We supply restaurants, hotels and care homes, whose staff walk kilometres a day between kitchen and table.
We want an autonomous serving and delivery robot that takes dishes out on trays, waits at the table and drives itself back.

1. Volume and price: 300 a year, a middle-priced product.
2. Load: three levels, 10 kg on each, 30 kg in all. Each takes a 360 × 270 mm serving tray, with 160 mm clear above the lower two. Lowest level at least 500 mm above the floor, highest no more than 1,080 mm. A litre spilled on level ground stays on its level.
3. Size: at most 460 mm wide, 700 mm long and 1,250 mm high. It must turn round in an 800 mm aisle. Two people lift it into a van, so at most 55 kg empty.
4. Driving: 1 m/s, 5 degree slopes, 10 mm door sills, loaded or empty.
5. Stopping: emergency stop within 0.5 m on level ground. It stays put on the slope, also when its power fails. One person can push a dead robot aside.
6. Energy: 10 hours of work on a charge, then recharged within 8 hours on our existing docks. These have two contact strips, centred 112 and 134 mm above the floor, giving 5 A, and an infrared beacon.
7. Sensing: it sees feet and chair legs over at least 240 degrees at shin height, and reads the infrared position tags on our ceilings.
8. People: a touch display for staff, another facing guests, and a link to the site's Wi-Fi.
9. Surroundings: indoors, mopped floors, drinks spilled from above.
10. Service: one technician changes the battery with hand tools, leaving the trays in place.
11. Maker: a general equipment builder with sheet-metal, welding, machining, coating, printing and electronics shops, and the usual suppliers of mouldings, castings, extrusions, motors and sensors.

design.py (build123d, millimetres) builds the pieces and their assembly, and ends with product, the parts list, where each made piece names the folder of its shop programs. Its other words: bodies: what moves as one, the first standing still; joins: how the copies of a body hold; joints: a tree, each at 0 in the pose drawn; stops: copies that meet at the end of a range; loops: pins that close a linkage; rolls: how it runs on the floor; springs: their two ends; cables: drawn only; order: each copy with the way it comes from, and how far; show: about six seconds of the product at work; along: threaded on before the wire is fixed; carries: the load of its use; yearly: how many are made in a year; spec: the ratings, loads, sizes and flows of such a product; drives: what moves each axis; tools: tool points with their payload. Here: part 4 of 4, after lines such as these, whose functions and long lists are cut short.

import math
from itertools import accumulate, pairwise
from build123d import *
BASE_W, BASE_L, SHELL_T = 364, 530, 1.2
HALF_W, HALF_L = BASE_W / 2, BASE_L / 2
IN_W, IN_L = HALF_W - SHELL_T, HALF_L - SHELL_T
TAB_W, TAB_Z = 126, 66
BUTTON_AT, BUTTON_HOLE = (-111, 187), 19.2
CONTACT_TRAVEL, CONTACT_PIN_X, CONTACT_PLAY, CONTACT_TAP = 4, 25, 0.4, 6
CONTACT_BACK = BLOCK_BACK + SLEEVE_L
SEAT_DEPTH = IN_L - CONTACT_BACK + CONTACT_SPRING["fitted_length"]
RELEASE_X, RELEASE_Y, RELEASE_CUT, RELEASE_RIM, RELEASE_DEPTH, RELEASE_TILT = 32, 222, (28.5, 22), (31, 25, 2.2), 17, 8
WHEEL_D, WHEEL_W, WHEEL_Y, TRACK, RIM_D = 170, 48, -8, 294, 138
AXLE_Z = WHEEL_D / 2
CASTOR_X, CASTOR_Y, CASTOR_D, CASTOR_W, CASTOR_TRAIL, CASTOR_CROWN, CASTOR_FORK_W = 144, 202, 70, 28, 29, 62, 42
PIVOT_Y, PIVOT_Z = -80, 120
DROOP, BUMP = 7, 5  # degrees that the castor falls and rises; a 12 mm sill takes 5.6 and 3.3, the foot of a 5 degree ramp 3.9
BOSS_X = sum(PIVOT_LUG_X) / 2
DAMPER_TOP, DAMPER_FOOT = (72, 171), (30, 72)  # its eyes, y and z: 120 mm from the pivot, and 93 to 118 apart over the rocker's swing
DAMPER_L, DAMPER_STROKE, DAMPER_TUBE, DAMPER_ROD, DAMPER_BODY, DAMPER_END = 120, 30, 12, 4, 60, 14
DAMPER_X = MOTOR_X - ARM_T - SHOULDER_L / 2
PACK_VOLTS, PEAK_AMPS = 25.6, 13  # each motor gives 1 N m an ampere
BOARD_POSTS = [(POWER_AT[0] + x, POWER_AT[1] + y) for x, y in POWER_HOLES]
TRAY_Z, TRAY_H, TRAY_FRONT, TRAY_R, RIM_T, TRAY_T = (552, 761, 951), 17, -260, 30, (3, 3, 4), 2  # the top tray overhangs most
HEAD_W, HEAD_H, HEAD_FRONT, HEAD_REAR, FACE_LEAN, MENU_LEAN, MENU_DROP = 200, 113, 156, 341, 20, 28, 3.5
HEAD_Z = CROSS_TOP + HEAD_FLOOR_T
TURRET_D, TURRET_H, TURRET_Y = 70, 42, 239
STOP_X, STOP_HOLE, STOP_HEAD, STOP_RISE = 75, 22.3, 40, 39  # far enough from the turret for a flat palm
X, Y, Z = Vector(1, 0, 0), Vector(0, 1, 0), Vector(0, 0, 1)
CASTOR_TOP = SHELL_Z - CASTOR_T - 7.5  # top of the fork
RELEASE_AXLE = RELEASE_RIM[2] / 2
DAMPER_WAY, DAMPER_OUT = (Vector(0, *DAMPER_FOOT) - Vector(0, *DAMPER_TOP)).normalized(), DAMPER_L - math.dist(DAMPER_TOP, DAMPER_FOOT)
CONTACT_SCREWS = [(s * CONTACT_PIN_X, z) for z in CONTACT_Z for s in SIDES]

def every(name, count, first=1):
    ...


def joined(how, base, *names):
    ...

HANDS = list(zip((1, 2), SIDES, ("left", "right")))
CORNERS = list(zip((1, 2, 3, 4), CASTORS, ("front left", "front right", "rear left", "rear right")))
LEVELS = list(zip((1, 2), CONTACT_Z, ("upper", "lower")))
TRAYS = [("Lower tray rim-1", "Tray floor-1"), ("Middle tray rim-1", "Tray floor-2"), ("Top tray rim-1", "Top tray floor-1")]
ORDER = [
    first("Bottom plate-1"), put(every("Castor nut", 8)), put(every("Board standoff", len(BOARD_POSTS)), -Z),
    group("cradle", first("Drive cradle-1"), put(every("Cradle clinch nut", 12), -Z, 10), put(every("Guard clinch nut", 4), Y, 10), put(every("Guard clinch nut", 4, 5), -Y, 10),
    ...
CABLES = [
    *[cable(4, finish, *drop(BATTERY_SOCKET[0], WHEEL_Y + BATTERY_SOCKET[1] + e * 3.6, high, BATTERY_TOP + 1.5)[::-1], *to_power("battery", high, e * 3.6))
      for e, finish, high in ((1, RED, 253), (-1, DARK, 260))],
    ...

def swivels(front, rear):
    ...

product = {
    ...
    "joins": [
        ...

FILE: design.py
        *joined("weld", "Bottom plate-1", *every("Castor nut", 8)),
        # rockers and lugs are welded on jigs; their bores are reamed afterwards, each pair of lugs in line
        *joined("weld", "Drive cradle-1", *every("Pivot lug", 4), *every("Damper lug", 2)), *[join for n in (1, 2) for join in joined("weld", f"Rocker arm-{n}", f"Pivot boss-{n}", f"Castor seat-{n}")],
        # clinch nuts and standoffs are pressed in until the sheet flows into their undercuts, which are not drawn
        *joined("press", "Bottom plate-1", *every("Board standoff", len(BOARD_POSTS))),
        *joined("press", "Support plate-1", *every("Support clinch nut", 12), *every("Bay clinch nut", 6), *every("Stand clinch nut", 2), *every("Deck standoff", 4)),
        *[join for n, _, hand in HANDS for join in joined("press", f"{hand.capitalize()} wheel housing-1", *every("Housing clinch nut", 4, 4 * n - 3), *every("Driver standoff", 4, 4 * n - 3))],
        *joined("press", "Drive cradle-1", *every("Cradle clinch nut", 12), *every("Guard clinch nut", 8)),
        *joined("press", "Hatch frame-1", *every("Hatch clinch nut", 4)), *[[f"Lug clinch nut-{k}", f"Shell lug-{k}", "press"] for k in range(1, 9)],
        *joined("press", "Head hood-1", *every("Hood clinch nut", 4)), *joined("press", "Head floor-1", *every("Floor clinch nut", 2), *every("Head standoff", 4)),
        *joined("press", "Left cheek-1", *every("Cheek insert", 2)), *joined("press", "Right cheek-1", *every("Cheek insert", 2, 3)),  # knurled and set hot
        *[[f"Pivot bush-{k}", f"Pivot boss-{(k + 1) // 2}", "press"] for k in (1, 2, 3, 4)],
        # rivet nuts are upset behind the wall
        *[[f"Frame rivet nut-{4 * level + 2 * n - k}", f"{hand.capitalize()} arch-1" if k else f"Rear leg-{n}", "crimp"] for level in range(3) for n, _, hand in HANDS for k in (1, 0)],
        *[[f"Rail plug-{k}", f"Bottom rail-{(k + 3) // 4}", "snap"] for k in range(1, 9)],
        *joined("snap", "Support plate-1", *every("Grommet", 2)), *joined("snap", "Head hood-1", "Camera grommet-1"), *joined("snap", "Dock box-1", *every("Brake release switch", 2)),
        *[[f"Lead grommet-{n}", f"{hand.capitalize()} wheel housing-1", "snap"] for n, _, hand in HANDS],
        *joined("glue", "Battery-1", *every("Battery handle", 2)),  # the pack comes with them bonded under its sleeve
        # windows, rocker stops and duct sleeve are bonded with an elastic adhesive; tapes, gaskets, pads, saddles, coupler and aerial are self-adhesive
        *joined("glue", "Duct sleeve-1", "Post stand-1", "Cross beam-1"),
        *joined("glue", "Bottom plate-1", *every("Rocker stop", 2)), *joined("glue", "Drive cradle-1", *every("Rocker stop", 2, 3)),
        *joined("glue", "Support plate-1", "Deck gasket-1", "Supply coupler-1"), *joined("glue", "Post stand-1", *every("Post gasket", 2)),
        *[join for n, _, hand in HANDS for join in joined("glue", f"{hand.capitalize()} wheel housing-1", *every("Cable saddle", 2, 2 * n - 1))],
        ["Front window-1", "Chin-1", "glue"], ["Rear window-1", "Rear wall-1", "glue"], ["Turret window-1", "Turret-1", "glue"],
        *joined("glue", "Head hood-1", *every("Screen tape", 2)), ["Face screen-1", "Screen tape-1", "glue"], ["Menu screen-1", "Screen tape-2", "glue"],
        *joined("glue", "Battery box-1", *every("Battery pad", 3)), *joined("glue", "Battery lid-1", *every("Battery pad", 2, 4)), ["Aerial-1", "Right cheek-1", "glue"],
    ],
    "joints": [
        *[{"name": f"{hand} suspension", "type": "hinge", "on": "frame", "moves": f"{hand} rocker", "at": [s * BOSS_X, PIVOT_Y, PIVOT_Z], "axis": -X, "range": [-DROOP, BUMP]} for _, s, hand in HANDS],
        *[{"name": f"{hand} damper eye", "type": "hinge", "on": "frame", "moves": f"{hand} damper tube", "at": [s * DAMPER_X, *DAMPER_TOP], "axis": X} for _, s, hand in HANDS],
        *[{"name": f"{hand} damper", "type": "slide", "on": f"{hand} damper tube", "moves": f"{hand} damper rod", "at": [s * DAMPER_X, *DAMPER_FOOT], "axis": DAMPER_WAY,
           "range": [DAMPER_OUT - DAMPER_STROKE, DAMPER_OUT]} for _, s, hand in HANDS],
        *[{"name": f"{hand} wheel", "type": "hinge", "on": f"{hand} rocker", "moves": f"{hand} wheel", "at": [s * TRACK / 2, WHEEL_Y, AXLE_Z], "axis": X} for _, s, hand in HANDS],
        *[{"name": f"{corner} swivel", "type": "hinge", "on": f"{HANDS[n - 1][2]} rocker" if y < 0 else "frame", "moves": f"{corner} fork", "at": [x, y, CASTOR_TOP], "axis": Z}
          for n, (x, y), corner in CORNERS],
        *[{"name": f"{corner} castor", "type": "hinge", "on": f"{corner} fork", "moves": f"{corner} castor wheel", "at": [x, y - math.copysign(CASTOR_TRAIL, y), CASTOR_D / 2], "axis": X} for _, (x, y), corner in CORNERS],
        *[{"name": f"{level} contact", "type": "slide", "on": "frame", "moves": f"{level} contact", "at": [0, CONTACT_BACK, z], "axis": -Y, "range": [0, CONTACT_TRAVEL]} for _, z, level in LEVELS],
        # both buttons latch: the stop button is released by a twist, the power button by a second push; only their strokes are given
        {"name": "stop button", "type": "slide", "on": "frame", "moves": "stop head", "at": [STOP_X, TURRET_Y, HEAD_Z + HEAD_H + STOP_RISE], "axis": -Z, "range": [0, 5]},
        {"name": "power button", "type": "slide", "on": "frame", "moves": "power button", "at": [BUTTON_AT[0], HALF_L + 2, BUTTON_AT[1]], "axis": -Y, "range": [0, 2.5]},
        *[{"name": f"{hand} brake release", "type": "hinge", "on": "frame", "moves": f"{hand} release key", "at": [s * RELEASE_X, RELEASE_Y, TAB_Z - RELEASE_AXLE], "axis": X,
           "range": [0, 2 * RELEASE_TILT]} for _, s, hand in HANDS],
    ],
    "loops": [{"between": [f"{hand} damper rod", f"{hand} rocker"], "at": [s * DAMPER_X, *DAMPER_FOOT], "axis": X} for _, s, hand in HANDS],
    "stops": [
        *[{"joint": f"{hand} suspension", "at": angle, "between": [f"Rocker arm-{n}", f"Rocker stop-{n + skip}"]} for n, _, hand in HANDS for angle, skip in ((-DROOP, 0), (BUMP, 2))],
        *[stop for n, _, level in LEVELS for stop in ({"joint": f"{level} contact", "at": 0, "between": [f"Contact washer-{n}", "Contact block-1"]},
                                                     {"joint": f"{level} contact", "at": CONTACT_TRAVEL, "between": [f"Charging contact-{n}", "Contact block-1"]})],
    ],
    "springs": [
        *[{"copy": f"Contact spring-{k + 1}", "from": ["frame", [x, IN_L - SEAT_DEPTH, z]], "to": [f"{LEVELS[k // 2][2]} contact", [x, CONTACT_BACK, z]]} for k, (x, z) in enumerate(CONTACT_SCREWS)],
    ],
    # 1080 degrees a second is the motors' own limit, 1.6 m/s; the controller keeps to 1 m/s and 1.5 m/s2, and to 0.5 m/s at the sills on its map.
    # They have no friction brake: the drivers brake and hold them, after an emergency stop too. Without power a relay on each driver shorts the windings, which
    # only slows the robot, so it is parked on the level. The two switches under the dock box lift the short, and it is then wheeled away with some 15 N.
    "drives": [{"joint": f"{hand} wheel", "by": [f"Hub motor stator-{n}", f"Hub motor rotor-{n}"], "rated": 5, "peak": PEAK_AMPS, "speed": 1080, "brake": False} for n, _, hand in HANDS],
    "rolls": {"along": -Y, "wheels": [*[[f"{hand} wheel", f"Drive tyre-{n}"] for n, _, hand in HANDS], *[[f"{corner} castor", f"Castor wheel-{n}"] for n, _, corner in CORNERS]]},
    "tools": [{"on": floor, "at": [0, -10, z + TRAY_T], "payload_kg": 10} for (_, floor), z in zip(TRAYS, TRAY_Z)],
    "carries": [{"on": [floor], "newtons": 100} for _, floor in TRAYS],
    # Rails: pack 25.6 V, fused at 30 A. Drives 25.6 V, 26 A peak, through the stop relay, whose coil is fed through both NC contacts of the stop button.
    #   The same contacts switch a 25 mA precharge of the drivers' capacitors and the stop line to both drivers. After a stop the drivers brake into the pack, through
    #   a diode across the relay, and hold the wheels from the hold rail. If a wheel runs on for 0.57 m, a counter on its driver shuts the bridge off and shorts the windings.
    #   Logic 25.6 V, fused at 5 A, through the power button; from it 0.75 A for the drivers' logic, 12 V 1.5 A for the computer, 12 V 1.5 A for head, lidar and stop relay,
    #   5 V 0.2 A, and the hold rail, 8 V 3 A, of which 2.2 A keep the loaded robot still on 5 degrees.
    #   Charge, through diodes and ahead of the power button: 5 A from the dock contacts, fused at 7.5 A, or 3 A from the socket, fused at 5 A. Neither is live from the pack.
    # Each hub motor: its own driver board, by a phase cable (3 x 1.5 mm2, 13 A peak, measured both ways and cut off at 16 A) and a cable for Hall sensors and encoder (8 cores, 5 V).
    # Each driver board: the power board, by a twin lead (2 x 2.5 mm2) and a control cable (logic rail, CAN and stop line); its brake release, by 4 x 1 mm2.
    # Battery: two leads of 4 mm2, and a CAN lead by which its gauge reports charge, current and temperature.
    # Power board: stop button, power button, socket and dock contacts by single wires; ultrasonic sensors and docking camera by 4 cores each (5 V and signals).
    #   Only outlets with the same voltages on the same pins share a plug.
    # Navigation computer: 12 V and CAN from the power board; depth camera and inertial sensor by USB; lidar and head computer by network cable.
    # Lidar and head computer: 12 V by twin leads, the head's through a coupler and up the post, together with the stop button's two wires. Head computer: both screens, ceiling camera, loudspeaker and aerial.
    "cables": CABLES,  # they end in keyed plugs, which are not drawn
    # Screws into metal take medium threadlocker. Service: the rear deck comes off by four screws. Below it lie both motor drivers and the battery, which lifts out
    #   by its handles; the fuses and the power board are reached with the battery out. The computer leaves by the hatch. The head comes off by two screws, with its leads.
    #   With the base on blocks, lidar and depth camera come down on their plate by four screws.
    "order": ORDER,
    "show": [
        {"move": {"power button": 2.5}, "seconds": 0.3},
        {"move": {"roll": 120, **swivels(0, 180)}, "seconds": 0.7},
        {"move": {"roll": 720}, "seconds": 2},
        {"move": {"roll": 600, **swivels(180, 360)}, "seconds": 0.7},
        {"move": {"roll": 0}, "seconds": 1.8},
        {"move": {"upper contact": CONTACT_TRAVEL, "lower contact": CONTACT_TRAVEL}, "seconds": 0.3},
    ],
    "spec": {"size": [BASE_W, 603, HEAD_Z + HEAD_H + TURRET_H], "grams": 45000, "volts": PACK_VOLTS, "watts": 55, "run_hours": 10},
}
